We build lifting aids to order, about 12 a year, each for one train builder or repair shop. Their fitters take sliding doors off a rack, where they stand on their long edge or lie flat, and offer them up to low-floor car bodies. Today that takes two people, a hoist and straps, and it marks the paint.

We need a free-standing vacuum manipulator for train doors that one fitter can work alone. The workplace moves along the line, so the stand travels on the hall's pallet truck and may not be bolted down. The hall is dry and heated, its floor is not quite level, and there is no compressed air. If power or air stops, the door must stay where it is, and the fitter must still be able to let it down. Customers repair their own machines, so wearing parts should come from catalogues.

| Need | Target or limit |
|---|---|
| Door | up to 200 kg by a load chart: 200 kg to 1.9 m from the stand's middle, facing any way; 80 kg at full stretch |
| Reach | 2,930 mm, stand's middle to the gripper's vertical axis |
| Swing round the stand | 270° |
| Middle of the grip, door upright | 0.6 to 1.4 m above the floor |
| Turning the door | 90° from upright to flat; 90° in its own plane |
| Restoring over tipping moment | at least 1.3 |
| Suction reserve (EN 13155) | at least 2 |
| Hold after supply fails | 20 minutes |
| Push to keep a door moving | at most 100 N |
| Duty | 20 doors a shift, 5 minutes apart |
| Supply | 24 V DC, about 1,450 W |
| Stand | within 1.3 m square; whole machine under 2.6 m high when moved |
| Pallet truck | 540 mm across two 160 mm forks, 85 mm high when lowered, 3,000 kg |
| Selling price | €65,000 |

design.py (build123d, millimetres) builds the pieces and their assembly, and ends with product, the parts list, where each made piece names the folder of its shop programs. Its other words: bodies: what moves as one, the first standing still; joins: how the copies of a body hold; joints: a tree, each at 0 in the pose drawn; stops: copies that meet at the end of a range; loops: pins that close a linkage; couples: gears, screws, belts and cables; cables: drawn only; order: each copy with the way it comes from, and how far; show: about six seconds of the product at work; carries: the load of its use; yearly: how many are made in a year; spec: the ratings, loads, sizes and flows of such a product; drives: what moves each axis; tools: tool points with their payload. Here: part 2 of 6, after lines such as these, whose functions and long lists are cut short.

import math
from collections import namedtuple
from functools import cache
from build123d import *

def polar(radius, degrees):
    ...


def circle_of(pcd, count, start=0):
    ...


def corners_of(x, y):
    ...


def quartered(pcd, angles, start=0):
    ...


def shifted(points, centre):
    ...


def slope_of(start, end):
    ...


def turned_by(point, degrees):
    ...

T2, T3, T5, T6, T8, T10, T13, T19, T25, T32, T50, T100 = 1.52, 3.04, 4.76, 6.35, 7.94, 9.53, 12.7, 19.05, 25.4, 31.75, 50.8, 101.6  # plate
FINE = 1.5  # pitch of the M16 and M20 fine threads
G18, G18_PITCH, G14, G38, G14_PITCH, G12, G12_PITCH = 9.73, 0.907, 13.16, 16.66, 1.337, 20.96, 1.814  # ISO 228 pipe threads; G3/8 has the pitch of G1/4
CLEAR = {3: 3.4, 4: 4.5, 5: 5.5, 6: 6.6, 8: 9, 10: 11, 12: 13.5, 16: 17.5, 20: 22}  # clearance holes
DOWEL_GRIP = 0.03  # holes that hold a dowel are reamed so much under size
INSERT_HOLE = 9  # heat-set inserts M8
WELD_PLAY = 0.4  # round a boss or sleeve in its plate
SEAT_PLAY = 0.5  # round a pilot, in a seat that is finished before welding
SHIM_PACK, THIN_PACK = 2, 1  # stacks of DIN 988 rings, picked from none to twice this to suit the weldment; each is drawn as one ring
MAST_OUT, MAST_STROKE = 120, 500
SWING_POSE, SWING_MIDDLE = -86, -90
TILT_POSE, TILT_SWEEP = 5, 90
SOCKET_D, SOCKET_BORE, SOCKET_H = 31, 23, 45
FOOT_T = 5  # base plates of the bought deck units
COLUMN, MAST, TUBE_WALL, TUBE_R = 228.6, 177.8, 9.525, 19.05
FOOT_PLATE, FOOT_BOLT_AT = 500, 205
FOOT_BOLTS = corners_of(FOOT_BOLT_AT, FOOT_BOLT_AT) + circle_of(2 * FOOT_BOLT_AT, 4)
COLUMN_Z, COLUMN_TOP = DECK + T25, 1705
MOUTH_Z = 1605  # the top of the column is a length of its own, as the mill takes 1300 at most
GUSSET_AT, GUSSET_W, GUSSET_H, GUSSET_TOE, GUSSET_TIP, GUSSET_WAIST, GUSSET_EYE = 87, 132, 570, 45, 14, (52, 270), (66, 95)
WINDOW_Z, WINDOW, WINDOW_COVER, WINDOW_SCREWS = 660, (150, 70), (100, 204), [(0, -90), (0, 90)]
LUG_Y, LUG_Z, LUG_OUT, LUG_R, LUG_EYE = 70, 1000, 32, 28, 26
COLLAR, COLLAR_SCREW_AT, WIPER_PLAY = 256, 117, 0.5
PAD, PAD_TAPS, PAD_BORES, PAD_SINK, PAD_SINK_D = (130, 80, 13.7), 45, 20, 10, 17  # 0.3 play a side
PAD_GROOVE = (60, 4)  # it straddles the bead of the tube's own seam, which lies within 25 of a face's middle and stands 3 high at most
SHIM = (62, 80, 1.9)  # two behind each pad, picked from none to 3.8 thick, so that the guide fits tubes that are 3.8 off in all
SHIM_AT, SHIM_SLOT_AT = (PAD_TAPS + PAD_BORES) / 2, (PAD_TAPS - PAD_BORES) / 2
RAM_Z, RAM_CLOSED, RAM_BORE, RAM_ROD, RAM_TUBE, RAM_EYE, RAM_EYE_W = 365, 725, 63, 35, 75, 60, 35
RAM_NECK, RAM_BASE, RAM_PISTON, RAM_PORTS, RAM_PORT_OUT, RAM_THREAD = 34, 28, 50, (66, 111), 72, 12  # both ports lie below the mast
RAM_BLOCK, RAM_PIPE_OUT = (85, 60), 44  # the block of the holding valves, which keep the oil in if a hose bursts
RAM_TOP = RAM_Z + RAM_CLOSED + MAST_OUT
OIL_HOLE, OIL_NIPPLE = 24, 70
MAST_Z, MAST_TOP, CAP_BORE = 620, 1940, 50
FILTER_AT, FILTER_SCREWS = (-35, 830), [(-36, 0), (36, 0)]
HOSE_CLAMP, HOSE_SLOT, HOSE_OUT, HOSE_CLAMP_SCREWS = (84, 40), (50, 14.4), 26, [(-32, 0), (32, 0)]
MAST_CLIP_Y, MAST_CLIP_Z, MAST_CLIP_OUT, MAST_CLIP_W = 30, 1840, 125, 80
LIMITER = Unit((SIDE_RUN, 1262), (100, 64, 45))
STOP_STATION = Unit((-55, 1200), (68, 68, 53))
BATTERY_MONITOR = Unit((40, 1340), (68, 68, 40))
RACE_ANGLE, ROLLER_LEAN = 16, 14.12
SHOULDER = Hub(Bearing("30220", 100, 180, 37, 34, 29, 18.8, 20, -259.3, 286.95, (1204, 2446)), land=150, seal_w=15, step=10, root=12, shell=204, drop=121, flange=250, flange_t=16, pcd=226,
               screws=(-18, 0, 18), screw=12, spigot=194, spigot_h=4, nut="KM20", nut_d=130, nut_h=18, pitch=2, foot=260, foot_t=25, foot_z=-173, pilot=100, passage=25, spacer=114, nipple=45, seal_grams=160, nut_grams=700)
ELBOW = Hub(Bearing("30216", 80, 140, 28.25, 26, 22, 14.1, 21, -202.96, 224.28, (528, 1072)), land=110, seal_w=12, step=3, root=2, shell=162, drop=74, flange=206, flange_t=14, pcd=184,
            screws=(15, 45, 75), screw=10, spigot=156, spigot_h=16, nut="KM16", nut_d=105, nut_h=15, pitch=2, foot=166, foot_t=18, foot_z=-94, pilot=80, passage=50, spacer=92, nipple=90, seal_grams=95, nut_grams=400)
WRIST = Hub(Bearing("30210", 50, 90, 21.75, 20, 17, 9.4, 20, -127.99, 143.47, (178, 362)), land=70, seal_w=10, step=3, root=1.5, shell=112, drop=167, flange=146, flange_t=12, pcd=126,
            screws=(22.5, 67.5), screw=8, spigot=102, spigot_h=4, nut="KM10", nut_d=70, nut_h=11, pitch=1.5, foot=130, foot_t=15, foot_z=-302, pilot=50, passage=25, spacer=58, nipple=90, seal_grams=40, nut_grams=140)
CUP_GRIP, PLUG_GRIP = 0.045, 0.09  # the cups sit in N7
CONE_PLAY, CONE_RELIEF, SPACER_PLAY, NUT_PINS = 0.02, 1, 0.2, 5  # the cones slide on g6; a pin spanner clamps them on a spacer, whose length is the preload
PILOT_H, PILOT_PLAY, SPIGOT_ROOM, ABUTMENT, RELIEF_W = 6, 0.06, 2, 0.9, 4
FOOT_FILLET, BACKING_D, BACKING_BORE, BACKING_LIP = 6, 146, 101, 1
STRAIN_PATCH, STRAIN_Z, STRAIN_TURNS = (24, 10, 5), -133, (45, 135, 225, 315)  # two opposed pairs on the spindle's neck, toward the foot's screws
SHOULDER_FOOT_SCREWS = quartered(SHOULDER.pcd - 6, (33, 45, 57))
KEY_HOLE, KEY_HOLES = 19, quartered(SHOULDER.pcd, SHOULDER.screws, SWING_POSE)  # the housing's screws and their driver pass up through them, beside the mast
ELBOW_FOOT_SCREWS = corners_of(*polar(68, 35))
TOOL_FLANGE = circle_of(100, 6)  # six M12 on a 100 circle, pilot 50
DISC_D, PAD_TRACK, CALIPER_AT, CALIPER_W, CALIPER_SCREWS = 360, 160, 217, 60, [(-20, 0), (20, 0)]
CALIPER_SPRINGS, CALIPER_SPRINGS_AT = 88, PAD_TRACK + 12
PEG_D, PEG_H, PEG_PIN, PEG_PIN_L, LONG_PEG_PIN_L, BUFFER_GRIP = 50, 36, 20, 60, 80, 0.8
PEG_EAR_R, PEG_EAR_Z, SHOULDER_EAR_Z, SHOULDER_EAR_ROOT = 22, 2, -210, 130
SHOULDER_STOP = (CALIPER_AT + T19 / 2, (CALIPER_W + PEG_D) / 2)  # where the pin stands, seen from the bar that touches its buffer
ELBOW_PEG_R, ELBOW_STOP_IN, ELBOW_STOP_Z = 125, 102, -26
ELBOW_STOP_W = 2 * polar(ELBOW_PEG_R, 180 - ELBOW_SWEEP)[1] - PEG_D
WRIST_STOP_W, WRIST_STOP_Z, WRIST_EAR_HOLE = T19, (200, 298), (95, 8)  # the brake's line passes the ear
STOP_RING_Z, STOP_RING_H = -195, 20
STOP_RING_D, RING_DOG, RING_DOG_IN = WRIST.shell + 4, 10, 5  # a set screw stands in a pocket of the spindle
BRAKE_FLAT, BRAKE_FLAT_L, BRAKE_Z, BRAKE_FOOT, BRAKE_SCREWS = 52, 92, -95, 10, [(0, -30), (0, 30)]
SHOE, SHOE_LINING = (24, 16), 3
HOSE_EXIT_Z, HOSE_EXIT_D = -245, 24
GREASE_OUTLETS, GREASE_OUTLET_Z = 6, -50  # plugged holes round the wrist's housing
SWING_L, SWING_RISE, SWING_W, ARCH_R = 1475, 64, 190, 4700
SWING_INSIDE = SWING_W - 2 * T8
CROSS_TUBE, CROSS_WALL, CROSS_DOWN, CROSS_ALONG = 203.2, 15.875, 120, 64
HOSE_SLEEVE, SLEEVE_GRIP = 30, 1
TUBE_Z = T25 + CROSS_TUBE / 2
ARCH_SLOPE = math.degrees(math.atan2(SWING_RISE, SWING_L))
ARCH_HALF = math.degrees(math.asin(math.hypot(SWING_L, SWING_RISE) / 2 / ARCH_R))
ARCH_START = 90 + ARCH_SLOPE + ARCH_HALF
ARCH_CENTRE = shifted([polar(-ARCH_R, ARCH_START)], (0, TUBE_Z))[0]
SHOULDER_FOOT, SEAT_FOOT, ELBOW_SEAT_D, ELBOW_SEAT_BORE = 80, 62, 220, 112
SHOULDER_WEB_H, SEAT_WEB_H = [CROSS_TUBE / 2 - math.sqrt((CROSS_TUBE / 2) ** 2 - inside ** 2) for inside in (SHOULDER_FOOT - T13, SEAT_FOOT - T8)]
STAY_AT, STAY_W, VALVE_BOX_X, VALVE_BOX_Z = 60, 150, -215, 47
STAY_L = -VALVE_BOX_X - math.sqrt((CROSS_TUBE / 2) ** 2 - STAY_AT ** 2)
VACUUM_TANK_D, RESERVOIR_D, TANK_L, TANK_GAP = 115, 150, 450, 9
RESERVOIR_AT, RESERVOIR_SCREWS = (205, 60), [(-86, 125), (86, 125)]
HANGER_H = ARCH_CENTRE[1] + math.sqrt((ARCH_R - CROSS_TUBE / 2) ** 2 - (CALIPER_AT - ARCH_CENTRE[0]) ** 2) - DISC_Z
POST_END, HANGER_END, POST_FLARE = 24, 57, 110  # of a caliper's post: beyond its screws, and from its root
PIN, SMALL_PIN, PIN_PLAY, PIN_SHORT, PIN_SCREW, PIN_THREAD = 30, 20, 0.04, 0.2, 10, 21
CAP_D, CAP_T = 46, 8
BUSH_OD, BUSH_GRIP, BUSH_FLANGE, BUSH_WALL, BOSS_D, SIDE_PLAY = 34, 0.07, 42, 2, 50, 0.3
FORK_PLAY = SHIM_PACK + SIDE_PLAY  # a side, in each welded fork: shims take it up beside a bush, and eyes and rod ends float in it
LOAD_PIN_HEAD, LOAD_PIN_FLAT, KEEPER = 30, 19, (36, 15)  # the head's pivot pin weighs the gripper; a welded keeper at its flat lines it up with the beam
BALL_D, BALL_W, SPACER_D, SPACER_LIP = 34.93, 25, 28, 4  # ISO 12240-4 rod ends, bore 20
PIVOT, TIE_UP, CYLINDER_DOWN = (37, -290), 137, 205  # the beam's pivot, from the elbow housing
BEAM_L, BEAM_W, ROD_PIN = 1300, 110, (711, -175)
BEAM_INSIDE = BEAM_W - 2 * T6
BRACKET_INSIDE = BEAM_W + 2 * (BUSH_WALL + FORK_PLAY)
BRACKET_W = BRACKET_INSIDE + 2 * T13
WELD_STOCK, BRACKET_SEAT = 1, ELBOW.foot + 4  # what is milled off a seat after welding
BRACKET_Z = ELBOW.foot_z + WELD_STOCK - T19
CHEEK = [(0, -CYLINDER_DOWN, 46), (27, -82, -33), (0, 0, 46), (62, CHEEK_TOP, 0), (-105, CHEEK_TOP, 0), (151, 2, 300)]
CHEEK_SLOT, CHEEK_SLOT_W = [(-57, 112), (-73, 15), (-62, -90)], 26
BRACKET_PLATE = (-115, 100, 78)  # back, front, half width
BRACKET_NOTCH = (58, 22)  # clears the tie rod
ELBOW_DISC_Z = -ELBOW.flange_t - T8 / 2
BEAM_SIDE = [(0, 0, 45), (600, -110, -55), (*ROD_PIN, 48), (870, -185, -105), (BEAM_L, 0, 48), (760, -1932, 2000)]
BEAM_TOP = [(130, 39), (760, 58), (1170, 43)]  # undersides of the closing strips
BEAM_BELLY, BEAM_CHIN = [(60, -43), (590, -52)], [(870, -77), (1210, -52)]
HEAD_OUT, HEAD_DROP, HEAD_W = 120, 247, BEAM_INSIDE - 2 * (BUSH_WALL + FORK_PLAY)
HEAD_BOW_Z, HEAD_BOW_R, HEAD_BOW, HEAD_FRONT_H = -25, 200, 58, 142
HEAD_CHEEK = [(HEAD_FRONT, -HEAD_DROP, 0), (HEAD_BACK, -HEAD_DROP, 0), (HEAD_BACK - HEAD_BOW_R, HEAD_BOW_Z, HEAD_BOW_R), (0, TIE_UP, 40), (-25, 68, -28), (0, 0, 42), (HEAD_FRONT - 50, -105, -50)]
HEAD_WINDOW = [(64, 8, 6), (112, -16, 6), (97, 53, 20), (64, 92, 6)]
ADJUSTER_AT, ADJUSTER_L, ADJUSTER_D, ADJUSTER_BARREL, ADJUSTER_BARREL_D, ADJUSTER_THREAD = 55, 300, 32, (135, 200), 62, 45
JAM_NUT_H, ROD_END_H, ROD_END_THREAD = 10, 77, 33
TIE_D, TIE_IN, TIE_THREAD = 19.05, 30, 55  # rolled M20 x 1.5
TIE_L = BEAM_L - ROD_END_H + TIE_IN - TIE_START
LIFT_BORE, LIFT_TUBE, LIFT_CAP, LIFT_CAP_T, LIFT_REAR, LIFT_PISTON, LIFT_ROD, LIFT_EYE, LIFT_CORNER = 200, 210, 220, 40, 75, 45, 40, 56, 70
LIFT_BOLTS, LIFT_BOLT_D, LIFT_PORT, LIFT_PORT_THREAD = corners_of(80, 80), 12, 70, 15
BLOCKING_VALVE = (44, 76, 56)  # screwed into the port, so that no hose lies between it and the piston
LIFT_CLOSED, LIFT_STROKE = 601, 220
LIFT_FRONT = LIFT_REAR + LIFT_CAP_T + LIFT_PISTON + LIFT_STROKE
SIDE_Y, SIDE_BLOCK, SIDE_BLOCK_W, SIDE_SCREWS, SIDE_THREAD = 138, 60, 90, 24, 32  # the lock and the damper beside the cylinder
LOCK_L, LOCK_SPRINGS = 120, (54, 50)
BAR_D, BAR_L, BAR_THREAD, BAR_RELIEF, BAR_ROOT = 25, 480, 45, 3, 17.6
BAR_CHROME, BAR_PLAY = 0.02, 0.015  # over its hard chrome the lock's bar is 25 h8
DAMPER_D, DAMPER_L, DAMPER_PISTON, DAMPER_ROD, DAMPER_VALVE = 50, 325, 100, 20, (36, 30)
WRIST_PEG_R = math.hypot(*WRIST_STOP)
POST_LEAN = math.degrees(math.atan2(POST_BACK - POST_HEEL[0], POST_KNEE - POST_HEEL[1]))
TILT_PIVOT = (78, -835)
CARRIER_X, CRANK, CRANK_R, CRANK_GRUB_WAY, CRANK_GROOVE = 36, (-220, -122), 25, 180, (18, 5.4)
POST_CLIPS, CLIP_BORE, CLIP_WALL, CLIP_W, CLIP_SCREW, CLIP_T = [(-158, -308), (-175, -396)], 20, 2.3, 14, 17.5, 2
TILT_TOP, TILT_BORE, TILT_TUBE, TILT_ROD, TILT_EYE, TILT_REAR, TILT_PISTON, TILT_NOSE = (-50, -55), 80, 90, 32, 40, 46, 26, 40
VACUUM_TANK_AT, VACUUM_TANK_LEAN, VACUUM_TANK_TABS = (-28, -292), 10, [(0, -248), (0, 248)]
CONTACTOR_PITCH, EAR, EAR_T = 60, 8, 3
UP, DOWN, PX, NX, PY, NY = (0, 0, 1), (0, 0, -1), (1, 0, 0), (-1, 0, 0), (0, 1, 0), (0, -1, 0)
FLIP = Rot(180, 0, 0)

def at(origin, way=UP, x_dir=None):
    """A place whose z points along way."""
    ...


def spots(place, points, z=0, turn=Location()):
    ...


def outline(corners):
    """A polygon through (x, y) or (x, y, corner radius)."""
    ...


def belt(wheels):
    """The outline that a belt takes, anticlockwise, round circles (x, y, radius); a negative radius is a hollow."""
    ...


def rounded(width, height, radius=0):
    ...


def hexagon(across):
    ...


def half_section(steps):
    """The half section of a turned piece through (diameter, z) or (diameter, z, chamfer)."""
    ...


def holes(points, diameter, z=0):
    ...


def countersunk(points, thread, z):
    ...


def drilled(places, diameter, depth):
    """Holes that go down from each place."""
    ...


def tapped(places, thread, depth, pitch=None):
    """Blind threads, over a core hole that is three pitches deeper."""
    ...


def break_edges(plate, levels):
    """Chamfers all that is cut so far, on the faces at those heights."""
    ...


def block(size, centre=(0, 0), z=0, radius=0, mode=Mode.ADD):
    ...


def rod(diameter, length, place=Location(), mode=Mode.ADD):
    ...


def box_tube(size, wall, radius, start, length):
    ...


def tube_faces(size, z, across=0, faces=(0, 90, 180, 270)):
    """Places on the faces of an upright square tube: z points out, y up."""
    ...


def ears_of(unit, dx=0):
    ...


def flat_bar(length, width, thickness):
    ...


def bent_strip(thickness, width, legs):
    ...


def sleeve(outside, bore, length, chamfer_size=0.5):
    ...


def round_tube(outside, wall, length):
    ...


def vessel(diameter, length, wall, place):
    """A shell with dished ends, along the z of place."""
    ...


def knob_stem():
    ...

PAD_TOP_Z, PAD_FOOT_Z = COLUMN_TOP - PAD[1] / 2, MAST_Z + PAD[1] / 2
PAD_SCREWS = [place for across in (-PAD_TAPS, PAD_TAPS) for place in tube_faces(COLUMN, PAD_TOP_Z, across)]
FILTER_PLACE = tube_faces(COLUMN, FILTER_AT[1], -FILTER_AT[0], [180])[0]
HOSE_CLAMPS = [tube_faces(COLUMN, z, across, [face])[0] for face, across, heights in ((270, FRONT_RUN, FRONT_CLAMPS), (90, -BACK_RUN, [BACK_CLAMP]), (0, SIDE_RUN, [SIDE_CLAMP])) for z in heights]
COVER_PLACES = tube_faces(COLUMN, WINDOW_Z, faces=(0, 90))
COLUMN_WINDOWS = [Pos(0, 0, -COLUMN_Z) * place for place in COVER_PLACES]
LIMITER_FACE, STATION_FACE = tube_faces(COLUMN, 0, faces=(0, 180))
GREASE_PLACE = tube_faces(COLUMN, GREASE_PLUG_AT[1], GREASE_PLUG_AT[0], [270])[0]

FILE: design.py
COLUMN_HOLES = {PIN + 1: tube_faces(COLUMN, RAM_Z, faces=(0, 180)), OIL_HOLE: [tube_faces(COLUMN, RAM_Z + port, faces=[90])[0] for port in RAM_PORTS],
                8: [GREASE_PLACE], 4: spots(LIMITER_FACE, ears_of(LIMITER)) + spots(STATION_FACE, ears_of(STOP_STATION) + ears_of(BATTERY_MONITOR)),
                6: [screw for places, screws in (([FILTER_PLACE], FILTER_SCREWS), (COVER_PLACES, WINDOW_SCREWS), (HOSE_CLAMPS[:-1], HOSE_CLAMP_SCREWS))
                    for place in places for screw in spots(place, screws)]}
COLUMN_HOLES = {diameter: [Pos(0, 0, -COLUMN_Z) * place for place in places] for diameter, places in COLUMN_HOLES.items()}
MAST_PIN_HOLES = tube_faces(MAST, RAM_TOP - MAST_Z, faces=(0, 180))
MAST_TAPS = [place for across in (-PAD_BORES, PAD_BORES) for place in tube_faces(MAST, PAD_FOOT_Z - MAST_Z, across)]


@cache
def make_foot_plate():
    with BuildPart() as plate:
        block((FOOT_PLATE, FOOT_PLATE, T25), radius=15)
        break_edges(plate, [T25])
        holes(FOOT_BOLTS, CLEAR[20])
    return plate.part


@cache
def make_column():
    with BuildPart() as column:
        box_tube(COLUMN, TUBE_WALL, TUBE_R, 0, MOUTH_Z - COLUMN_Z)
        for window in COLUMN_WINDOWS:
            with BuildSketch(Plane(window)):
                SlotOverall(*WINDOW, rotation=90)  # to the screws and shims of one of each two opposite pads on the mast
            extrude(amount=-TUBE_WALL, mode=Mode.SUBTRACT)
        for diameter, places in COLUMN_HOLES.items():
            drilled(places, diameter, TUBE_WALL)
    return column.part


@cache
def make_window_cover():  # keeps fingers from the mast's edge
    with BuildPart() as cover:
        block((*WINDOW_COVER, T3), radius=20)
        holes(WINDOW_SCREWS, CLEAR[6])
    return cover.part


MOUTH_HOLES, MOUTH_TAPS = [[Pos(0, 0, -MOUTH_Z) * place for place in places] for places in (PAD_SCREWS, spots(HOSE_CLAMPS[-1], HOSE_CLAMP_SCREWS))]


@cache
def make_column_mouth():
    with BuildPart() as mouth:
        box_tube(COLUMN, TUBE_WALL, TUBE_R, 0, COLUMN_TOP - MOUTH_Z)
        drilled(MOUTH_HOLES, CLEAR[8], TUBE_WALL)
        drilled(MOUTH_TAPS, 6, TUBE_WALL)
    return mouth.part


@cache
def make_gusset():
    with BuildPart() as gusset:
        with BuildSketch():
            with BuildLine():
                Polyline((GUSSET_TIP, GUSSET_H), (0, GUSSET_H), (0, 12), (12, 0), (GUSSET_W, 0), (GUSSET_W, GUSSET_TOE))
                ThreePointArc((GUSSET_W, GUSSET_TOE), GUSSET_WAIST, (GUSSET_TIP, GUSSET_H))
            make_face()
        extrude(amount=T10, dir=UP)
        holes([GUSSET_EYE], 40)
    return gusset.part


def lug(reach, radius, foot, eye, thickness):
    with BuildPart() as part:
        extrude(belt([(0, foot, 0), (0, -foot, 0), (reach, 0, radius)]), thickness)
        holes([(reach, 0)], eye)
    return part.part


@cache
def make_lifting_lug():
    return lug(LUG_OUT, LUG_R, 1.5 * LUG_R, LUG_EYE, T10)


@cache
def make_ram_lug():
    return lug(RAM_Z - COLUMN_Z, 34, 50, PIN + 0.3, T10)


HOSE_CLAMP_HOLES = [at((x, HOSE_CLAMP[1], T19 / 2), PY) for x, y in HOSE_CLAMP_SCREWS]


@cache
def make_hose_clamp():
    with BuildPart() as clamp:
        with BuildSketch():
            add(Pos(0, HOSE_CLAMP[1] / 2) * rounded(*HOSE_CLAMP, 3))
            with Locations((0, HOSE_OUT)):
                SlotOverall(*HOSE_SLOT, mode=Mode.SUBTRACT)
        extrude(amount=T19)
        drilled(HOSE_CLAMP_HOLES, CLEAR[6], HOSE_CLAMP[1])
    return clamp.part


def key_holes_beside(turn, across, half):
    """Those that fall on a plate which stands out from a face of the mast."""
    points = shifted([turned_by(point, -turn) for point in KEY_HOLES], (-MAST / 2, -across))
    return [(x, y) for x, y in points if x > 0 and abs(y) < half]


@cache
def make_mast_clip():
    reach, half = MAST_CLIP_OUT + 22, MAST_CLIP_W / 2
    with BuildPart() as clip:
        with BuildSketch():
            add(outline([(0, -half), (reach, -half, 15), (reach, half, 15), (0, half)]))
            with Locations((MAST_CLIP_OUT, 0)):
                SlotOverall(*HOSE_SLOT, rotation=90, mode=Mode.SUBTRACT)
        extrude(amount=T10)
        holes(key_holes_beside(0, MAST_CLIP_Y, half), KEY_HOLE)
    return clip.part


SHOULDER_PEG, SHOULDER_EAR_HOLES = (math.hypot(*SHOULDER_STOP) - MAST / 2, 0), key_holes_beside(SWING_MIDDLE + 180, 0, SHOULDER_EAR_ROOT / 2)


@cache
def make_shoulder_stop_ear():
    with BuildPart() as ear:
        add(lug(SHOULDER_PEG[0], PEG_D / 2, SHOULDER_EAR_ROOT / 2, PEG_PIN - DOWEL_GRIP, T25))
        holes(SHOULDER_EAR_HOLES, KEY_HOLE)
    return ear.part


@cache
def make_collar():
    with BuildPart() as collar:
        block((COLLAR, COLLAR, T10), radius=10)
        block((COLUMN + WELD_PLAY, COLUMN + WELD_PLAY, T10), radius=TUBE_R, mode=Mode.SUBTRACT)
        holes(corners_of(COLLAR_SCREW_AT, COLLAR_SCREW_AT), 6)
    return collar.part


@cache
def make_wiper():
    with BuildPart() as wiper:
        block((COLLAR, COLLAR, T6), radius=10)
        block((MAST + 2 * WIPER_PLAY, MAST + 2 * WIPER_PLAY, T6), radius=TUBE_R, mode=Mode.SUBTRACT)
        holes(corners_of(COLLAR_SCREW_AT, COLLAR_SCREW_AT), CLEAR[6])
        split(bisect_by=Plane.YZ.offset(WIPER_PLAY))
    return wiper.part


@cache
def make_guide_pad():
    with BuildPart() as pad:
        block(PAD)
        block((PAD_GROOVE[0], PAD[1], PAD_GROOVE[1]), z=PAD[2] - PAD_GROOVE[1], mode=Mode.SUBTRACT)
        holes([(-PAD_TAPS, 0), (PAD_TAPS, 0)], INSERT_HOLE)
        with Locations((-PAD_BORES, 0, PAD[2]), (PAD_BORES, 0, PAD[2])):
            CounterBoreHole(CLEAR[8] / 2, PAD_SINK_D / 2, PAD_SINK)
    return pad.part


@cache
def make_pad_shim():
    """It slides down over the loosened screws."""
    with BuildPart() as shim:
        with BuildSketch():
            RectangleRounded(*SHIM[:2], 3)
            with Locations((-SHIM_SLOT_AT, -SHIM[1] / 2), (SHIM_SLOT_AT, -SHIM[1] / 2)):
                SlotCenterToCenter(SHIM[1], CLEAR[8], rotation=90, mode=Mode.SUBTRACT)
        extrude(amount=SHIM[2])
    return shim.part


def ram_eye(x, way):
    rod(RAM_EYE, RAM_EYE_W, at((x, -RAM_EYE_W / 2, 0), PY))
    block((RAM_NECK, RAM_EYE_W, 0.8 * RAM_EYE), (x + way * RAM_NECK / 2, 0), -0.4 * RAM_EYE)
    drilled([at((x, RAM_EYE_W, 0), PY)], PIN + 0.2, 2 * RAM_EYE_W)


RAM_TAPS = [Pos(x, 0, RAM_PORT_OUT) for x in RAM_PORTS]


@cache
def make_ram_barrel():
    floor, front = RAM_NECK + RAM_BASE, RAM_CLOSED - RAM_NECK - 12
    roof = floor + RAM_PISTON + MAST_STROKE
    with BuildPart() as barrel:
        rod(RAM_TUBE, front - RAM_NECK, at((RAM_NECK, 0, 0), PX))
        block((*RAM_BLOCK, RAM_PORT_OUT), (sum(RAM_PORTS) / 2, 0), radius=3)
        for x in RAM_PORTS:
            extrude(at((x, RAM_BLOCK[1] / 2, RAM_PIPE_OUT), PY) * hexagon(22), 16)  # holding valves
        rod(G38 + 8, RAM_PIPE_OUT + 8, Pos(roof, 0, 0))
        rod(12, roof - RAM_PORTS[1], at((RAM_PORTS[1], 0, RAM_PIPE_OUT), PX))  # pipe to the rod's side
        drilled(RAM_TAPS, G38, RAM_THREAD)
        rod(RAM_BORE, roof - floor, at((floor, 0, 0), PX), Mode.SUBTRACT)
        rod(RAM_ROD + 0.1, front - roof, at((roof, 0, 0), PX), Mode.SUBTRACT)
        ram_eye(0, 1)
    return barrel.part


@cache
def make_oil_nipple():
    with BuildPart() as nipple:
        revolve(half_section([(0, 1 - RAM_THREAD), (G38, 1 - RAM_THREAD, 1), (G38, 0), (22, 0), (22, 4), (18, 4), (18, OIL_NIPPLE), (0, OIL_NIPPLE)]))
        extrude(Pos(0, 0, OIL_NIPPLE - 22) * hexagon(22), 10)
        Hole(4)
    return nipple.part


@cache
def make_ram_rod():
    tail = at((RAM_NECK + RAM_BASE, 0, 0), PX)
    with BuildPart() as plunger:
        rod(RAM_BORE - 0.1, RAM_PISTON, tail)
        rod(RAM_ROD, RAM_CLOSED - 2 * RAM_NECK - RAM_BASE, tail)
        ram_eye(RAM_CLOSED, -1)
    return plunger.part


FILTER_KNOB = at((0, 30, 46), PY)


@cache
def make_filter_regulator():
    with BuildPart() as unit:
        block((90, 40, EAR_T), radius=4)
        block((56, 60, 74), radius=6)
        revolve(Plane((0, 0, 46), x_dir=PX, z_dir=PY) * half_section([(0, -135), (20, -135), (48, -115), (48, 0), (0, 0)]), Axis((0, 0, 46), PY))  # bowl
        rod(40, 18, Pos(0, 0, 74))  # gauge
        add(FILTER_KNOB * knob_stem(), mode=Mode.SUBTRACT)
        holes(FILTER_SCREWS, CLEAR[6])
    return unit.part


@cache
def make_filter_knob():
    with BuildPart() as knob:
        revolve(half_section([(0, 0), (50, 0), (44, 28), (40, 28), (38, 66, 4), (0, 66)]))
        add(knob_stem())
    return knob.part


@cache
def make_grease_plug():
    with BuildPart() as plug:
        revolve(half_section([(0, -8), (8, -8, 0.6), (8, 0), (16, 0), (16, 9), (36, 10, 1), (36, 22, 3), (0, 22)]))
        holes(circle_of(42, 6), 12)  # finger grips
    return plug.part


@cache
def make_mast():
    with BuildPart() as mast:
        box_tube(MAST, TUBE_WALL, TUBE_R, 0, MAST_TOP - T25 - MAST_Z)
        drilled(MAST_TAPS, 8, TUBE_WALL)
        drilled(MAST_PIN_HOLES, PIN, TUBE_WALL)
    return mast.part


@cache
def make_mast_cap():
    floor, recess = T25 - PILOT_H - SPIGOT_ROOM, SHOULDER.pilot + SEAT_PLAY
    with BuildPart() as cap:
        revolve(half_section([(CAP_BORE, 0), (SHOULDER.foot, 0, 1), (SHOULDER.foot, T25, 1), (recess, T25, 1), (recess, floor), (CAP_BORE, floor)]))
        holes(SHOULDER_FOOT_SCREWS, 12)
        holes(KEY_HOLES, KEY_HOLE)
    return cap.part


# ======== Swivel hubs; z = 0 on the housing's flange ========
def hub_screws(hub):
    return quartered(hub.pcd, hub.screws)


def land_top(hub):
    return hub.seal_w - hub.drop


def lower_seat(hub):
    """Height of the shoulder on which the lower bearing stands."""
    return land_top(hub) + hub.step


def cups_at(hub):
    """Heights of the backs of the upper and the lower cup."""
    return hub.spigot_h - hub.bearing.width, lower_seat(hub) + hub.bearing.width


def cone_seats(hub):
    """From and to which heights the two cones sit on the spindle."""
    seat, size = lower_seat(hub), hub.bearing
    return (seat, seat + size.cone + 1), (hub.spigot_h - size.cone - 2, hub.spigot_h - 1 - RELIEF_W)


def nipple_place(hub):
    return Rot(0, 0, hub.nipple) * at((hub.shell / 2, 0, cups_at(hub)[1] - hub.bearing.cup - 4), PX)


@cache
def bearing_cup(bearing):
    slope = 2 * math.tan(math.radians(RACE_ANGLE))
    with BuildPart() as cup:
        revolve(half_section([(0.1 - bearing.apex * slope, 0), (bearing.od, 0, 2), (bearing.od, bearing.cup), (0.1 + (bearing.cup - bearing.apex) * slope, bearing.cup)]))
    return cup.part


@cache
def bearing_cone(bearing):
    half = math.radians(RACE_ANGLE - ROLLER_LEAN)
    length, front = 0.68 * bearing.cone, bearing.width - bearing.cone
    low, high = bearing.width - 0.87 * bearing.cone, bearing.width - 0.19 * bearing.cone
    small, large = [2 * (z - bearing.apex) * math.tan(math.radians(ROLLER_LEAN) - half) + 0.6 for z in (low, high)]
    with BuildPart() as cone:
        revolve(half_section([(bearing.bore, front), (small + bearing.roller / 4, front), (small + bearing.roller / 4, low), (small, low), (large, high),
                              (large + 0.7 * bearing.roller, high), (large + 0.7 * bearing.roller, bearing.width), (bearing.bore, bearing.width, 2)]))
        with Locations(*[Rot(0, 0, 360 * k / bearing.rollers) * Pos(0, 0, bearing.apex) * Rot(0, ROLLER_LEAN, 0) * Pos(0, 0, bearing.reach) for k in range(bearing.rollers)]):
            Cone((bearing.reach - length / 2) * math.tan(half), (bearing.reach + length / 2) * math.tan(half), length)
    return cone.part


@cache
def lip_seal(hub):
    shaft, bore, width = hub.land, hub.bearing.od, hub.seal_w
    with BuildPart() as seal:
        revolve(half_section([(shaft + 4, 0), (bore, 0, 0.7), (bore, width, 0.7), (bore - 5, width), (bore - 5, 3), (shaft + 7, 3), (shaft + 7, width - 1), (shaft + 4, width - 1), (shaft, 0.7 * width), (shaft + 4, 3)]))
    return seal.part


@cache
def locknut(hub):
    with BuildPart() as nut:
        revolve(half_section([(hub.bearing.bore, 0), (hub.nut_d - 10, 0), (hub.nut_d, 3), (hub.nut_d, hub.nut_h, 1), (hub.bearing.bore, hub.nut_h)]))
        with PolarLocations(hub.nut_d / 2, 4):
            Box(7, 8, 3 * hub.nut_h, mode=Mode.SUBTRACT)
        drilled(spots(Location(), circle_of(hub.bearing.bore + 2 * NUT_PINS, 4, 45), hub.nut_h), NUT_PINS, 6)
    return nut.part


def cone_spacer(hub):
    return sleeve(hub.spacer, hub.bearing.bore + SPACER_PLAY, hub.spigot_h - lower_seat(hub) - 2 * hub.bearing.cone)


@cache
def make_shoulder_cone_spacer():
    return cone_spacer(SHOULDER)


@cache
def make_elbow_cone_spacer():
    return cone_spacer(ELBOW)


@cache
def make_wrist_cone_spacer():
    return cone_spacer(WRIST)


def housing_body(hub):
    (upper, lower), bore, spigot = cups_at(hub), hub.bearing.od - CUP_GRIP, hub.spigot - PILOT_PLAY
    revolve(half_section([(bore, -hub.drop, 1), (hub.shell, -hub.drop, 1), (hub.shell, -hub.flange_t), (hub.flange, -hub.flange_t, 1), (hub.flange, 0, 1), (spigot, 0), (spigot, hub.spigot_h, 1),
                          (bore, hub.spigot_h, 1), (bore, upper), (ABUTMENT * hub.bearing.od, upper), (ABUTMENT * hub.bearing.od, lower), (bore, lower)]))
    holes(hub_screws(hub), hub.screw if hub is WRIST else CLEAR[hub.screw])
    drilled([nipple_place(hub)], 6, hub.shell / 2 - 0.4 * bore)


def spindle_section(hub):
    journal, top, pilot = hub.bearing.bore - CONE_PLAY, hub.spigot_h + hub.nut_h + 2, hub.pilot - PILOT_PLAY
    shoulder, core, waist = (3 * hub.bearing.bore + hub.bearing.od) / 4, hub.bearing.bore - 1.5 * hub.pitch, hub.bearing.bore - CONE_RELIEF
    (seat, lower_top), (upper_foot, relief) = cone_seats(hub)
    step = [(journal, land_top(hub))] if hub is SHOULDER else [(shoulder, land_top(hub)), (shoulder, seat), (journal, seat)]
    return [(hub.passage, hub.foot_z - PILOT_H, 1), (pilot, hub.foot_z - PILOT_H, 1), (pilot, hub.foot_z), (hub.foot, hub.foot_z, 1), (hub.foot, hub.foot_z + hub.foot_t, 1),
            (hub.land, hub.foot_z + hub.foot_t), (hub.land, land_top(hub), 1), *step,
            (journal, lower_top), (waist, lower_top), (waist, upper_foot), (journal, upper_foot), (journal, relief), (core, relief), (core, relief + RELIEF_W),
            (hub.bearing.bore, relief + RELIEF_W), (hub.bearing.bore, top, 1.5), (hub.passage, top, 1)]


def spindle_fillets(hub):
    """Diameter, height and radius of each."""
    journal = hub.bearing.bore - CONE_PLAY
    if hub is SHOULDER:
        return [(journal, land_top(hub), hub.root), (hub.land, hub.foot_z + hub.foot_t, FOOT_FILLET)]
    return [(journal, lower_seat(hub), hub.root)]


def spindle_body(hub):
    revolve(half_section(spindle_section(hub)))
    for diameter, z, radius in spindle_fillets(hub):
        fillet(edges().filter_by(GeomType.CIRCLE).filter_by_position(Axis.Z, z - 0.1, z + 0.1).sort_by(lambda edge: abs(edge.radius - diameter / 2))[0], radius)


def seat_body(hub, diameter, thickness, bore, play=0):
    """The welded ring that takes a housing's spigot."""
    floor, recess = hub.spigot_h + SPIGOT_ROOM, hub.spigot + play
    revolve(half_section([(recess, 0, 1), (diameter, 0, 1), (diameter, thickness, 1), (bore, thickness), (bore, floor), (recess, floor)]))
    holes(hub_screws(hub), CLEAR[hub.screw] if hub is WRIST else hub.screw)


@cache
def make_shoulder_housing():
    with BuildPart() as housing:
        housing_body(SHOULDER)
    return housing.part


@cache
def make_shoulder_spindle():
    with BuildPart() as spindle:
        spindle_body(SHOULDER)
        holes(SHOULDER_FOOT_SCREWS, CLEAR[12])
        holes(KEY_HOLES, KEY_HOLE)
    return spindle.part


@cache
def make_backing_ring():
    foot = BACKING_BORE + 2 * SHOULDER.root
    with BuildPart() as ring:
        revolve(half_section([(foot, 0), (BACKING_D, 0, 0.5), (BACKING_D, SHOULDER.step, 0.5), (BACKING_BORE, SHOULDER.step), (BACKING_BORE, SHOULDER.step - BACKING_LIP)]))
    return ring.part


@cache
def make_strain_gauge():
    """About the spindle's axis, on +x."""
    width, height, thickness = STRAIN_PATCH
    with BuildPart() as gauge:
        block((SHOULDER.land / 2 + thickness, width, height), ((SHOULDER.land / 2 + thickness) / 2, 0), -height / 2, 2)
        Hole(SHOULDER.land / 2 + 0.03)
    return gauge.part


@cache
def make_elbow_housing():
    with BuildPart() as housing:
        housing_body(ELBOW)
    return housing.part


@cache
def make_elbow_spindle():
    with BuildPart() as spindle:
        spindle_body(ELBOW)
        holes(ELBOW_FOOT_SCREWS, 16)
    return spindle.part


BRAKE_PLACE, HOSE_EXIT = at((0, -BRAKE_FLAT, BRAKE_Z), NY), at((0, -WRIST.land / 2, HOSE_EXIT_Z), NY)
DOG_POCKET = at((0, WRIST.land / 2, STOP_RING_Z + STOP_RING_H / 2), PY)
OUTLET_PLACES = [Rot(0, 0, 360 * k / GREASE_OUTLETS) * at((WRIST.shell / 2, 0, GREASE_OUTLET_Z), PX) for k in range(GREASE_OUTLETS)]


@cache
def make_wrist_housing():
    with BuildPart() as housing:
        housing_body(WRIST)
        extrude(BRAKE_PLACE * rounded(WRIST.shell, BRAKE_FLAT_L), WRIST.shell, mode=Mode.SUBTRACT)  # flat for the brake
        drilled(spots(BRAKE_PLACE, BRAKE_SCREWS), 8, BRAKE_FLAT / 2)
        drilled(OUTLET_PLACES, 6, WRIST.shell / 4)
    return housing.part


@cache
def make_wrist_spindle():
    with BuildPart() as spindle:
        spindle_body(WRIST)
        holes(TOOL_FLANGE, CLEAR[12])
        drilled([HOSE_EXIT], HOSE_EXIT_D, WRIST.land / 2)
        drilled([DOG_POCKET], RING_DOG + 0.1, RING_DOG_IN)
    return spindle.part


STOP_RING_GRUB = at((0, STOP_RING_D / 2, STOP_RING_H / 2), PY)


@cache
def make_stop_ring():  # the brake's shoe stops the wrist on its rim
    with BuildPart() as ring:
        add(sleeve(STOP_RING_D, WRIST.land + 0.1, STOP_RING_H, 1))
        drilled([STOP_RING_GRUB], RING_DOG, WRIST.shell / 2)
    return ring.part


SHOE_PLACE = Pos(0, STOP_RING_Z + STOP_RING_H / 2 - BRAKE_Z, STOP_RING_D / 2 - BRAKE_FLAT)  # on the ring's rim, seen from the flat


@cache
def make_wrist_brake():
    reach, back = -SHOE_PLACE.position.Y, SHOE_PLACE.position.Z + SHOE_LINING
    with BuildPart() as brake:
        block((40, BRAKE_FLAT_L - 8, BRAKE_FOOT), radius=8)
        block((40, reach + 30, 16), (0, -reach / 2 + 5), back, 8)  # arm
        revolve(SHOE_PLACE * half_section([(0, SHOE_LINING), (56, SHOE_LINING), (56, 54, 4), (0, 54)]), Axis(SHOE_PLACE.position, UP))  # springs and release piston
        drilled(spots(Location(), BRAKE_SCREWS, BRAKE_FOOT + 30), 15, 30)
        holes(BRAKE_SCREWS, CLEAR[8])
    return brake.part


@cache
def make_wrist_shoe():
    with BuildPart() as shoe:
        extrude(SHOE_PLACE * Pos(0, 0, SHOE_LINING) * rounded(*SHOE), -2 * SHOE_LINING)
        rod(STOP_RING_D, STOP_RING_H, SHOE_PLACE * at((0, -STOP_RING_H / 2, -STOP_RING_D / 2), PY), Mode.SUBTRACT)
    return shoe.part


def brake_disc(disc, bore, screws, screw):
    rod(DISC_D, T8)
    break_edges(disc, (0, T8))
    Hole(bore / 2)
    holes(screws, CLEAR[screw])


@cache
def make_shoulder_disc():
    with BuildPart() as disc:
        brake_disc(disc, SHOULDER.land + 2 * FOOT_FILLET + 0.5, SHOULDER_FOOT_SCREWS, 12)
        holes(KEY_HOLES, KEY_HOLE)
    return disc.part


@cache
def make_elbow_disc():
    with BuildPart() as disc:
        brake_disc(disc, ELBOW.shell + 1, hub_screws(ELBOW), ELBOW.screw)
        holes([(ELBOW_PEG_R, 0)], PEG_PIN + 0.5)
    return disc.part


def stop_ear(ring, reach):
    """It is welded to the rim of a ring, and holds a stop pin."""
    extrude(belt([(0, 0.35 * ring, 0), (0, -0.35 * ring, 0), (reach, 0, PEG_EAR_R)]), T19)
    Hole(ring / 2)
    holes([(reach, 0)], PEG_PIN - DOWEL_GRIP)


@cache
def make_elbow_stop_ear():
    with BuildPart() as ear:
        stop_ear(ELBOW_SEAT_D, ELBOW_PEG_R)
    return ear.part


@cache
def make_wrist_stop_ear():
    with BuildPart() as ear:
        stop_ear(WRIST.flange, WRIST_PEG_R)
        holes([(WRIST_EAR_HOLE[0], 0)], WRIST_EAR_HOLE[1])
    return ear.part


@cache
def make_elbow_stop():
    return flat_bar(ELBOW_STOP_Z - BRACKET_Z - T19, ELBOW_STOP_W, T19)


@cache
def make_wrist_stop():
    return flat_bar(WRIST_STOP_Z[1] - WRIST_STOP_Z[0], WRIST_STOP_W, T19)


@cache
def make_stop_buffer():
    return sleeve(PEG_D, PEG_PIN - BUFFER_GRIP, PEG_H, 1)


CALIPER_TAPS = spots(at((CALIPER_AT, 0, 0), PX), CALIPER_SCREWS)


@cache
def make_caliper():
    """About the swivel's axis, with the disc's middle on z = 0."""
    jaw = PAD_TRACK - 20
    with BuildPart() as caliper:
        block((CALIPER_AT - jaw, CALIPER_W, 48), ((CALIPER_AT + jaw) / 2, 0), -22, 5)
        block((DISC_D + 8, 2 * CALIPER_W, 16), z=-8, mode=Mode.SUBTRACT)
        revolve(Pos(CALIPER_SPRINGS_AT, 0) * half_section([(0, 26), (CALIPER_SPRINGS, 26), (CALIPER_SPRINGS, 70, 4), (0, 70)]), Axis((CALIPER_SPRINGS_AT, 0, 0), UP))  # springs and release piston
        drilled(CALIPER_TAPS, 10, 18)
    return caliper.part


@cache
def make_caliper_pad():
    with BuildPart() as pad:
        rod(36, 8 - T8 / 2, Pos(PAD_TRACK, 0, T8 / 2))
    return pad.part


def caliper_post(height, root, end):
    one_side = [(root / 2, -height), *([(CALIPER_W / 2, POST_FLARE - height, 40)] if root > CALIPER_W else []), (CALIPER_W / 2, end, 5)]
    with BuildPart() as post:
        extrude(outline(one_side + [(-c[0], *c[1:]) for c in one_side[::-1]]), T19)
        holes(CALIPER_SCREWS, CLEAR[10])
    return post.part


@cache
def make_shoulder_caliper_post():
    """Its end, below the caliper, meets the stop's buffer; its root spreads the blow to the arm's sides."""
    return caliper_post(HANGER_H, SWING_INSIDE, HANGER_END)


@cache
def make_elbow_caliper_post():
    return caliper_post(ELBOW_DISC_Z - BRACKET_Z - T19, CALIPER_W, POST_END)


# ======== Swing arm ========
def on_arch(radius, degrees):
    return shifted([polar(radius, degrees)], ARCH_CENTRE)[0]

def arch_gap(radius):
    """The angle from a cross tube's middle to where the arch of that radius meets it."""
    return math.degrees(math.acos((ARCH_R ** 2 + radius ** 2 - (CROSS_TUBE / 2 + 0.1) ** 2) / (2 * ARCH_R * radius)))


ROOF_R, BELLY_R = ARCH_R + CROSS_TUBE / 2 - T8, ARCH_R - CROSS_TUBE / 2
ROOF_START = ARCH_START - arch_gap(ROOF_R)
BELLY_START, BELLY_END = [math.degrees(math.acos((x - ARCH_CENTRE[0]) / BELLY_R)) for x in (SHOULDER_FOOT + 1.5, SWING_L - SEAT_FOOT - 0.9)]
ROOF_LEGS, BELLY_LEGS = [(0, 2 * (arch_gap(ROOF_R) - ARCH_HALF), ROOF_R)], [(0, BELLY_END - BELLY_START, BELLY_R)]
TUBE_CENTRES = [(0, TUBE_Z), (SWING_L, TUBE_Z + SWING_RISE)]


def swing_side():
    with BuildSketch() as sketch:
        SlotArc(Edge.make_three_point_arc(TUBE_CENTRES[0], on_arch(ARCH_R, 90 + ARCH_SLOPE), TUBE_CENTRES[1]), CROSS_TUBE)
        for centre, foot in zip(shifted(TUBE_CENTRES, (0, -CROSS_TUBE / 4)), (SHOULDER_FOOT, SEAT_FOOT)):
            with Locations(centre):
                Rectangle(2 * foot, CROSS_TUBE / 2)
    extrude(sketch.sketch, T8, dir=UP)
    holes(TUBE_CENTRES, CROSS_TUBE - 2 * CROSS_WALL)


@cache
def make_swing_side():
    with BuildPart() as side:
        swing_side()
        break_edges(side, [0])  # the inner edges lie in the seams
    return side.part


@cache
def make_swing_tank_side():
    with BuildPart() as side:
        swing_side()
        break_edges(side, [T8])
        holes(shifted(RESERVOIR_SCREWS, RESERVOIR_AT), 8)
    return side.part


@cache
def make_swing_roof():
    return bent_strip(T8, SWING_INSIDE, ROOF_LEGS)


@cache
def make_swing_belly():
    return bent_strip(T8, SWING_INSIDE, BELLY_LEGS)


@cache
def make_cross_tube():
    with BuildPart() as tube:
        add(at((0, -SWING_INSIDE / 2, 0), PY) * round_tube(CROSS_TUBE, CROSS_WALL, SWING_INSIDE))
        rod(CROSS_DOWN, CROSS_TUBE, FLIP, Mode.SUBTRACT)  # hose ways, to the hub and into the arm
        rod(CROSS_ALONG, CROSS_TUBE, at((0, 0, 0), PX), Mode.SUBTRACT)
    return tube.part


@cache
def make_hose_sleeve():
    return sleeve(CROSS_ALONG + SLEEVE_GRIP, CROSS_ALONG - 8, HOSE_SLEEVE, 1.5)


@cache
def make_shoulder_seat():
    with BuildPart() as seat:
        seat_body(SHOULDER, SHOULDER.flange, T25 - THIN_PACK, SHOULDER.nut_d + 6, SEAT_PLAY)
    return seat.part


@cache
def make_elbow_seat():
    with BuildPart() as seat:
        seat_body(ELBOW, ELBOW_SEAT_D, T25 - SHIM_PACK, ELBOW_SEAT_BORE, SEAT_PLAY)
    return seat.part


@cache
def make_shoulder_web():
    return flat_bar(SHOULDER_WEB_H, SWING_INSIDE, T13)


@cache
def make_seat_web():
    return flat_bar(SEAT_WEB_H, SWING_INSIDE, T8)


@cache
def make_box_stay():
    return flat_bar(STAY_L, STAY_W, T8)


def small_tank(diameter):
    """Along y, above its mounting face, with a port at each end; the lower one is plugged."""
    axis = at((0, 0, TANK_GAP + diameter / 2), PY)
    rod(22, TANK_L + 16, axis * Pos(0, 0, -TANK_L / 2 - 8))
    vessel(diameter, TANK_L, 2, axis)
    rod(9, TANK_L / 2 + 8, axis, Mode.SUBTRACT)


@cache
def make_air_reservoir():
    with BuildPart() as tank:
        block((196, 50, FOOT_T), (0, RESERVOIR_SCREWS[0][1]), radius=8)
        block((50, 50, 18), (0, RESERVOIR_SCREWS[0][1]))
        holes(RESERVOIR_SCREWS, CLEAR[8])
        small_tank(RESERVOIR_D)
    return tank.part


@cache
def make_vacuum_tank():
    with BuildPart() as tank:
        block((40, TANK_L + 76, FOOT_T), radius=12)
        for y in (-TANK_L / 3, TANK_L / 3):
            block((40, 30, 16), (0, y))
        holes(VACUUM_TANK_TABS, CLEAR[6])
        small_tank(VACUUM_TANK_D)
    return tank.part


# ======== Pins ========
def pin_ends(length):
    tapped([Pos(0, 0, length / 2), FLIP * Pos(0, 0, length / 2)], PIN_SCREW, PIN_THREAD)


def link_pin(diameter, width):
    """A ground pin, a little shorter than what lies between its two caps, so that they clamp it."""
    length = width - PIN_SHORT
    with BuildPart() as pin:
        revolve(half_section([(0, -length / 2), (diameter - PIN_PLAY, -length / 2, 1), (diameter - PIN_PLAY, length / 2, 1), (0, length / 2)]))
        pin_ends(length)
    return pin.part


@cache
def make_column_pin():
    return link_pin(PIN, COLUMN)


@cache
def make_mast_pin():
    return link_pin(PIN, MAST)


@cache
def make_elbow_pin():
    return link_pin(PIN, BRACKET_W + 2 * SHIM_PACK)


LOAD_PIN_END = Pos(0, 0, BEAM_W + SHIM_PACK - PIN_SHORT)


@cache
def make_load_pin():
    """z = 0 under its head, which holds the amplifier."""
    length = LOAD_PIN_END.position.Z
    with BuildPart() as pin:
        revolve(half_section([(0, -LOAD_PIN_HEAD), (CAP_D, -LOAD_PIN_HEAD, 2), (CAP_D, 0, 0.5), (PIN - PIN_PLAY, 0), (PIN - PIN_PLAY, length, 1), (0, length)]))
        block((CAP_D, CAP_D, T10), (-LOAD_PIN_FLAT - CAP_D / 2, 0), -T10, mode=Mode.SUBTRACT)
        tapped([LOAD_PIN_END], PIN_SCREW, PIN_THREAD)
    return pin.part


@cache
def make_pin_keeper():
    return flat_bar(KEEPER[1], KEEPER[0], T6)


@cache
def make_long_eye_pin():
    return link_pin(SMALL_PIN, BRACKET_W + 2 * SHIM_PACK)


@cache
def make_short_eye_pin():
    return link_pin(SMALL_PIN, HEAD_W + 2 * SHIM_PACK)


ROD_PIN_IN, ROD_PIN_OUT = SIDE_Y - BALL_W / 2, SIDE_Y + BALL_W / 2


@cache
def make_rod_pin():
    end, step, large, small = ROD_PIN_OUT - PIN_SHORT / 2, ROD_PIN_IN - SPACER_LIP - 1, PIN - PIN_PLAY, SMALL_PIN - PIN_PLAY
    with BuildPart() as pin:
        revolve(half_section([(0, -end), (small, -end, 1), (small, -step), (large, -step, 1), (large, step, 1), (small, step), (small, end, 1), (0, end)]))
        pin_ends(2 * end)
    return pin.part


@cache
def make_pin_cap():
    with BuildPart() as cap:
        revolve(half_section([(CLEAR[PIN_SCREW], 0), (CAP_D, 0, 0.5), (CAP_D, CAP_T, 2), (CLEAR[PIN_SCREW], CAP_T)]))
        countersunk([(0, 0)], PIN_SCREW, CAP_T)
    return cap.part


@cache
def make_rod_pin_spacer():
    length, wide, narrow = ROD_PIN_IN - BEAM_W / 2 - SHIM_PACK, PIN + 0.1, SMALL_PIN + 0.1
    with BuildPart() as spacer:
        revolve(half_section([(wide, 0, 0.5), (CAP_D - 2, 0, 0.5), (CAP_D - 2, length, 2), (narrow, length), (narrow, length - SPACER_LIP), (wide, length - SPACER_LIP)]))
    return spacer.part


@cache
def make_elbow_spacer():
    return sleeve(SPACER_D, SMALL_PIN + 0.1, (BRACKET_INSIDE - BALL_W) / 2 - FORK_PLAY)


@cache
def make_head_spacer():
    return sleeve(SPACER_D, SMALL_PIN + 0.1, (HEAD_W - BALL_W) / 2 - T6 - FORK_PLAY)


# ======== Elbow bracket, beam, head and tie rod ========
@cache
def make_bracket_plate():
    (back, front, half), (notch, gap), tail = BRACKET_PLATE, BRACKET_NOTCH, -CALIPER_AT - T19 - T8
    one_side = [(notch, gap, 10), (front, gap), (front, half, 5), (back + 10, half, 40), (back - 20, CALIPER_W / 2, 20), (tail, CALIPER_W / 2)]
    with BuildPart() as plate:
        extrude(outline(one_side + [(c[0], -c[1], *c[2:]) for c in one_side[::-1]]), T19)
        break_edges(plate, (0, T19))
        drilled([Pos(0, 0, T19)], BRACKET_SEAT, WELD_STOCK)
        Hole(ELBOW.pilot / 2)
        holes(ELBOW_FOOT_SCREWS, CLEAR[16])
    return plate.part


@cache
def make_elbow_cheek():
    with BuildPart() as cheek:
        with BuildSketch():
            add(belt(CHEEK))
            SlotArc(Edge.make_three_point_arc(*CHEEK_SLOT), CHEEK_SLOT_W, mode=Mode.SUBTRACT)
        extrude(amount=T13)
        break_edges(cheek, (0, T13))
        holes([(0, 0), (0, -CYLINDER_DOWN)], PIN)
        holes([(0, TIE_UP)], SMALL_PIN)
    return cheek.part


@cache
def make_beam_side():
    with BuildPart() as side:
        extrude(belt(BEAM_SIDE), T6)
        break_edges(side, (0, T6))
        Hole((BOSS_D + WELD_PLAY) / 2)
        holes([ROD_PIN, (BEAM_L, 0)], PIN)
    return side.part


BEAM_TOP_LEGS = [(math.dist(*BEAM_TOP[:2]), slope_of(*BEAM_TOP[1:]) - slope_of(*BEAM_TOP[:2]), 2.5 * T6), (math.dist(*BEAM_TOP[1:]), 0, 0)]


@cache
def make_beam_top():
    return bent_strip(T6, BEAM_INSIDE, BEAM_TOP_LEGS)


@cache
def make_beam_belly():
    return flat_bar(math.dist(*BEAM_BELLY), BEAM_INSIDE, T6)


@cache
def make_beam_chin():
    return flat_bar(math.dist(*BEAM_CHIN), BEAM_INSIDE, T6)


@cache
def make_beam_boss():
    return sleeve(BOSS_D, BUSH_OD, BEAM_W)


@cache
def make_head_boss():
    return sleeve(BOSS_D, BUSH_OD, HEAD_W)


@cache
def make_head_cheek():
    with BuildPart() as cheek:
        extrude(belt(HEAD_CHEEK), T6)
        extrude(outline(HEAD_WINDOW), T6, mode=Mode.SUBTRACT)
        break_edges(cheek, (0, T6))
        Hole((BOSS_D + WELD_PLAY) / 2)
        holes([(0, TIE_UP)], SMALL_PIN)
    return cheek.part


HEAD_BACK_LEGS = [(HEAD_DROP + HEAD_BOW_Z, HEAD_BOW, HEAD_BOW_R - T6)]


@cache
def make_head_back():
    return bent_strip(T6, HEAD_W - 2 * T6, HEAD_BACK_LEGS)


@cache
def make_head_front():
    return flat_bar(HEAD_FRONT_H, HEAD_W - 2 * T6, T6)


@cache
def make_head_flange():
    with BuildPart() as flange:
        seat_body(WRIST, WRIST.flange, T13, WRIST.nut_d + 4)
    return flange.part


@cache
def make_tie_rod():
    with BuildPart() as tie:
        rod(TIE_D, TIE_L)
        for z in (0, TIE_L - TIE_THREAD):
            rod(20, TIE_THREAD, Pos(0, 0, z))
    return tie.part


LEVER_HOLE = at((0, ADJUSTER_BARREL_D / 2, sum(ADJUSTER_BARREL) / 2), PY)


@cache
def make_tie_adjuster():
    """Left-hand thread at z = 0, right-hand at the other end; the pump lever turns it."""
    start, end = ADJUSTER_BARREL
    with BuildPart() as adjuster:
        revolve(half_section([(0, 0), (ADJUSTER_D, 0, 1), (ADJUSTER_D, start), (ADJUSTER_BARREL_D, start, 4), (ADJUSTER_BARREL_D, end, 4), (ADJUSTER_D, end), (ADJUSTER_D, ADJUSTER_L, 1), (0, ADJUSTER_L)]))
        tapped([FLIP, Pos(0, 0, ADJUSTER_L)], 20, ADJUSTER_THREAD, FINE)
        drilled([LEVER_HOLE], SOCKET_BORE, ADJUSTER_BARREL_D)
    return adjuster.part


def rod_end_eye(diameter):
    rod(diameter, 18, at((0, -9, 0), PY))
    Sphere(BALL_D / 2 + 0.03, mode=Mode.SUBTRACT)


@cache
def make_male_rod_end():
    with BuildPart() as body:
        revolve(half_section([(0, -78), (20, -78, 1), (20, -31), (23, -21), (0, -21)]))
        rod_end_eye(50)
    return body.part


@cache
def make_female_rod_end():
    with BuildPart() as body:
        revolve(half_section([(0, -ROD_END_H), (27.5, -ROD_END_H), (27.5, -32), (18, -20), (0, -20)]))
        extrude(Pos(0, 0, -ROD_END_H) * hexagon(30), 10)
        rod(20, ROD_END_THREAD, Pos(0, 0, -ROD_END_H), Mode.SUBTRACT)
        rod_end_eye(46)
    return body.part


@cache
def make_rod_end_ball():
    with BuildPart() as ball:
        Sphere(BALL_D / 2)
        Box(BALL_D, BALL_W, BALL_D, mode=Mode.INTERSECT)
        rod(SMALL_PIN, BALL_W, at((0, -BALL_W / 2, 0), PY), Mode.SUBTRACT)
    return ball.part


# ======== Lift cylinder; it lies along z, its pins along y ========
def cylinder_eye(outside, bore, width, neck, way):
    rod(outside, width, at((0, -width / 2, 0), PY))
    block((0.7 * outside, 0.6 * width, neck), z=min(way, 0) * neck)
    drilled([at((0, width, 0), PY)], bore + 0.04, 2 * width)


def side_screws(z, way):
    return [at((x, way * LIFT_CAP / 2, z + LIFT_CAP_T / 2), (0, way, 0)) for x in (-SIDE_SCREWS, SIDE_SCREWS)]


LOCK_TAPS, DAMPER_TAPS = side_screws(LIFT_FRONT, 1), side_screws(LIFT_REAR, -1)
PORT_PLACE = at((LIFT_PORT, 0, LIFT_REAR), DOWN)


@cache
def make_lift_barrel():
    floor = LIFT_REAR + LIFT_CAP_T
    with BuildPart() as barrel:
        block((LIFT_CAP, LIFT_CAP, LIFT_CAP_T), z=LIFT_REAR, radius=LIFT_CORNER)
        add(Pos(0, 0, floor) * round_tube(LIFT_TUBE, (LIFT_TUBE - LIFT_BORE) / 2, LIFT_FRONT - floor))
        for x, y in LIFT_BOLTS:
            rod(LIFT_BOLT_D, LIFT_FRONT - floor, Pos(x, y, floor))  # tie bolts
            extrude(Pos(x, y, LIFT_REAR) * hexagon(18), -8)
        cylinder_eye(LIFT_EYE, PIN, BRACKET_INSIDE - 2 * FORK_PLAY, LIFT_REAR, 1)
        drilled(DAMPER_TAPS, 12, SIDE_THREAD)
        drilled([PORT_PLACE], G12, LIFT_PORT_THREAD)
        drilled([PORT_PLACE], 14, LIFT_CAP_T)
    return barrel.part


@cache
def make_blocking_valve():
    with BuildPart() as valve:
        revolve(half_section([(0, 3 - LIFT_PORT_THREAD), (G12, 3 - LIFT_PORT_THREAD, 1), (G12, 0), (27, 0), (27, 10), (0, 10)]))
        block((*BLOCKING_VALVE[:2], BLOCKING_VALVE[2] - 10), z=10, radius=6)
        Hole(7)
    return valve.part


@cache
def make_lift_head():
    with BuildPart() as head:
        block((LIFT_CAP, LIFT_CAP, LIFT_CAP_T), z=LIFT_FRONT, radius=LIFT_CORNER)
        rod(75, 25, Pos(0, 0, LIFT_FRONT + LIFT_CAP_T))
        for x, y in LIFT_BOLTS:
            extrude(Pos(x, y, LIFT_FRONT + LIFT_CAP_T) * hexagon(18), 8)
        holes([(0, 0)], LIFT_ROD + 0.1, LIFT_FRONT)
        holes([(LIFT_PORT, 0)], 12, LIFT_FRONT)  # breather
        drilled(LOCK_TAPS, 12, SIDE_THREAD)
    return head.part


@cache
def make_lift_rod():
    tail, piston = LIFT_REAR + LIFT_CAP_T - LIFT_CLOSED, LIFT_BORE - 0.1
    with BuildPart() as plunger:
        revolve(half_section([(0, tail), (piston, tail), (piston, tail + LIFT_PISTON), (LIFT_ROD, tail + LIFT_PISTON), (LIFT_ROD, -120), (LIFT_EYE, -120), (LIFT_EYE, -40), (0, -40)]))
        cylinder_eye(LIFT_EYE, PIN, BEAM_INSIDE - 2 * FORK_PLAY, 45, -1)
    return plunger.part


@cache
def make_rod_lock():
    middle = (LIFT_CAP + SIDE_BLOCK) / 2
    with BuildPart() as lock:
        block((SIDE_BLOCK_W, SIDE_BLOCK, LOCK_L), (0, middle), LIFT_FRONT - LOCK_L / 2, 6)
        for z in (-LOCK_L / 4, LOCK_L / 4):
            rod(*LOCK_SPRINGS, at((-SIDE_BLOCK_W / 2, middle, LIFT_FRONT + z), NX))  # springs and release pistons
        holes([(0, SIDE_Y)], BAR_D + 0.1, LIFT_FRONT)
        drilled([place * Pos(0, 0, SIDE_BLOCK) for place in LOCK_TAPS], CLEAR[12], SIDE_BLOCK)
    return lock.part


@cache
def make_lock_bar():
    ground = BAR_D - BAR_PLAY - 2 * BAR_CHROME
    with BuildPart() as bar:
        revolve(half_section([(0, -BAR_L), (ground, -BAR_L, 2), (ground, -BAR_THREAD), (BAR_ROOT, -BAR_THREAD), (BAR_ROOT, BAR_RELIEF - BAR_THREAD), (20, BAR_RELIEF - BAR_THREAD), (20, 0, 1.2), (0, 0)]))
    return bar.part


@cache
def make_damper_body():
    with BuildPart() as body:
        revolve(half_section([(DAMPER_ROD + 0.1, -DAMPER_L), (DAMPER_D, -DAMPER_L, 3), (DAMPER_D, -BAR_THREAD, 3), (20, -BAR_THREAD), (20, 0, 1.2), (0, 0),
                              (0, -BAR_THREAD - 5), (40, -BAR_THREAD - 5), (40, 20 - DAMPER_L), (DAMPER_ROD + 0.1, 20 - DAMPER_L)]))
    return body.part


def valve_case(diameter, length):
    return Solid.revolve(half_section([(0, 0), (diameter, 0), (diameter, length, 2), (0, length)]), 360, Axis.Z)


@cache
def make_damper_rod():
    with BuildPart() as plunger:
        block((SIDE_BLOCK_W, SIDE_BLOCK, LIFT_CAP_T), (0, -(LIFT_CAP + SIDE_BLOCK) / 2), LIFT_REAR, 6)
        for out in (0, DAMPER_VALVE[1]):  # stop valve and skip valve; the oil reaches them through the rod
            add(at((SIDE_BLOCK_W / 2 + out, -SIDE_Y, LIFT_REAR + LIFT_CAP_T / 2), PX) * valve_case(*DAMPER_VALVE))
        rod(DAMPER_ROD, LIFT_CLOSED - LIFT_REAR - DAMPER_PISTON, Pos(0, -SIDE_Y, LIFT_REAR))
        rod(39.9, 20, Pos(0, -SIDE_Y, LIFT_CLOSED - DAMPER_PISTON - 20))
        drilled([place * Pos(0, 0, SIDE_BLOCK) for place in DAMPER_TAPS], CLEAR[12], SIDE_BLOCK)
    return plunger.part


# ======== Post and tilt unit ========
def crank_at(tilt):
    return shifted([turned_by(CRANK, -tilt)], TILT_PIVOT)[0]


TILT_CLOSED, TILT_LENGTH, TILT_OPEN = [math.dist(crank_at(tilt), TILT_TOP) for tilt in (TILT_SWEEP, TILT_POSE, 0)]
VACUUM_TANK_SCREWS = shifted([turned_by(tab, -VACUUM_TANK_LEAN) for tab in VACUUM_TANK_TABS], VACUUM_TANK_AT)
CLIP_SCREWS = shifted(POST_CLIPS, polar(CLIP_SCREW, -POST_LEAN))
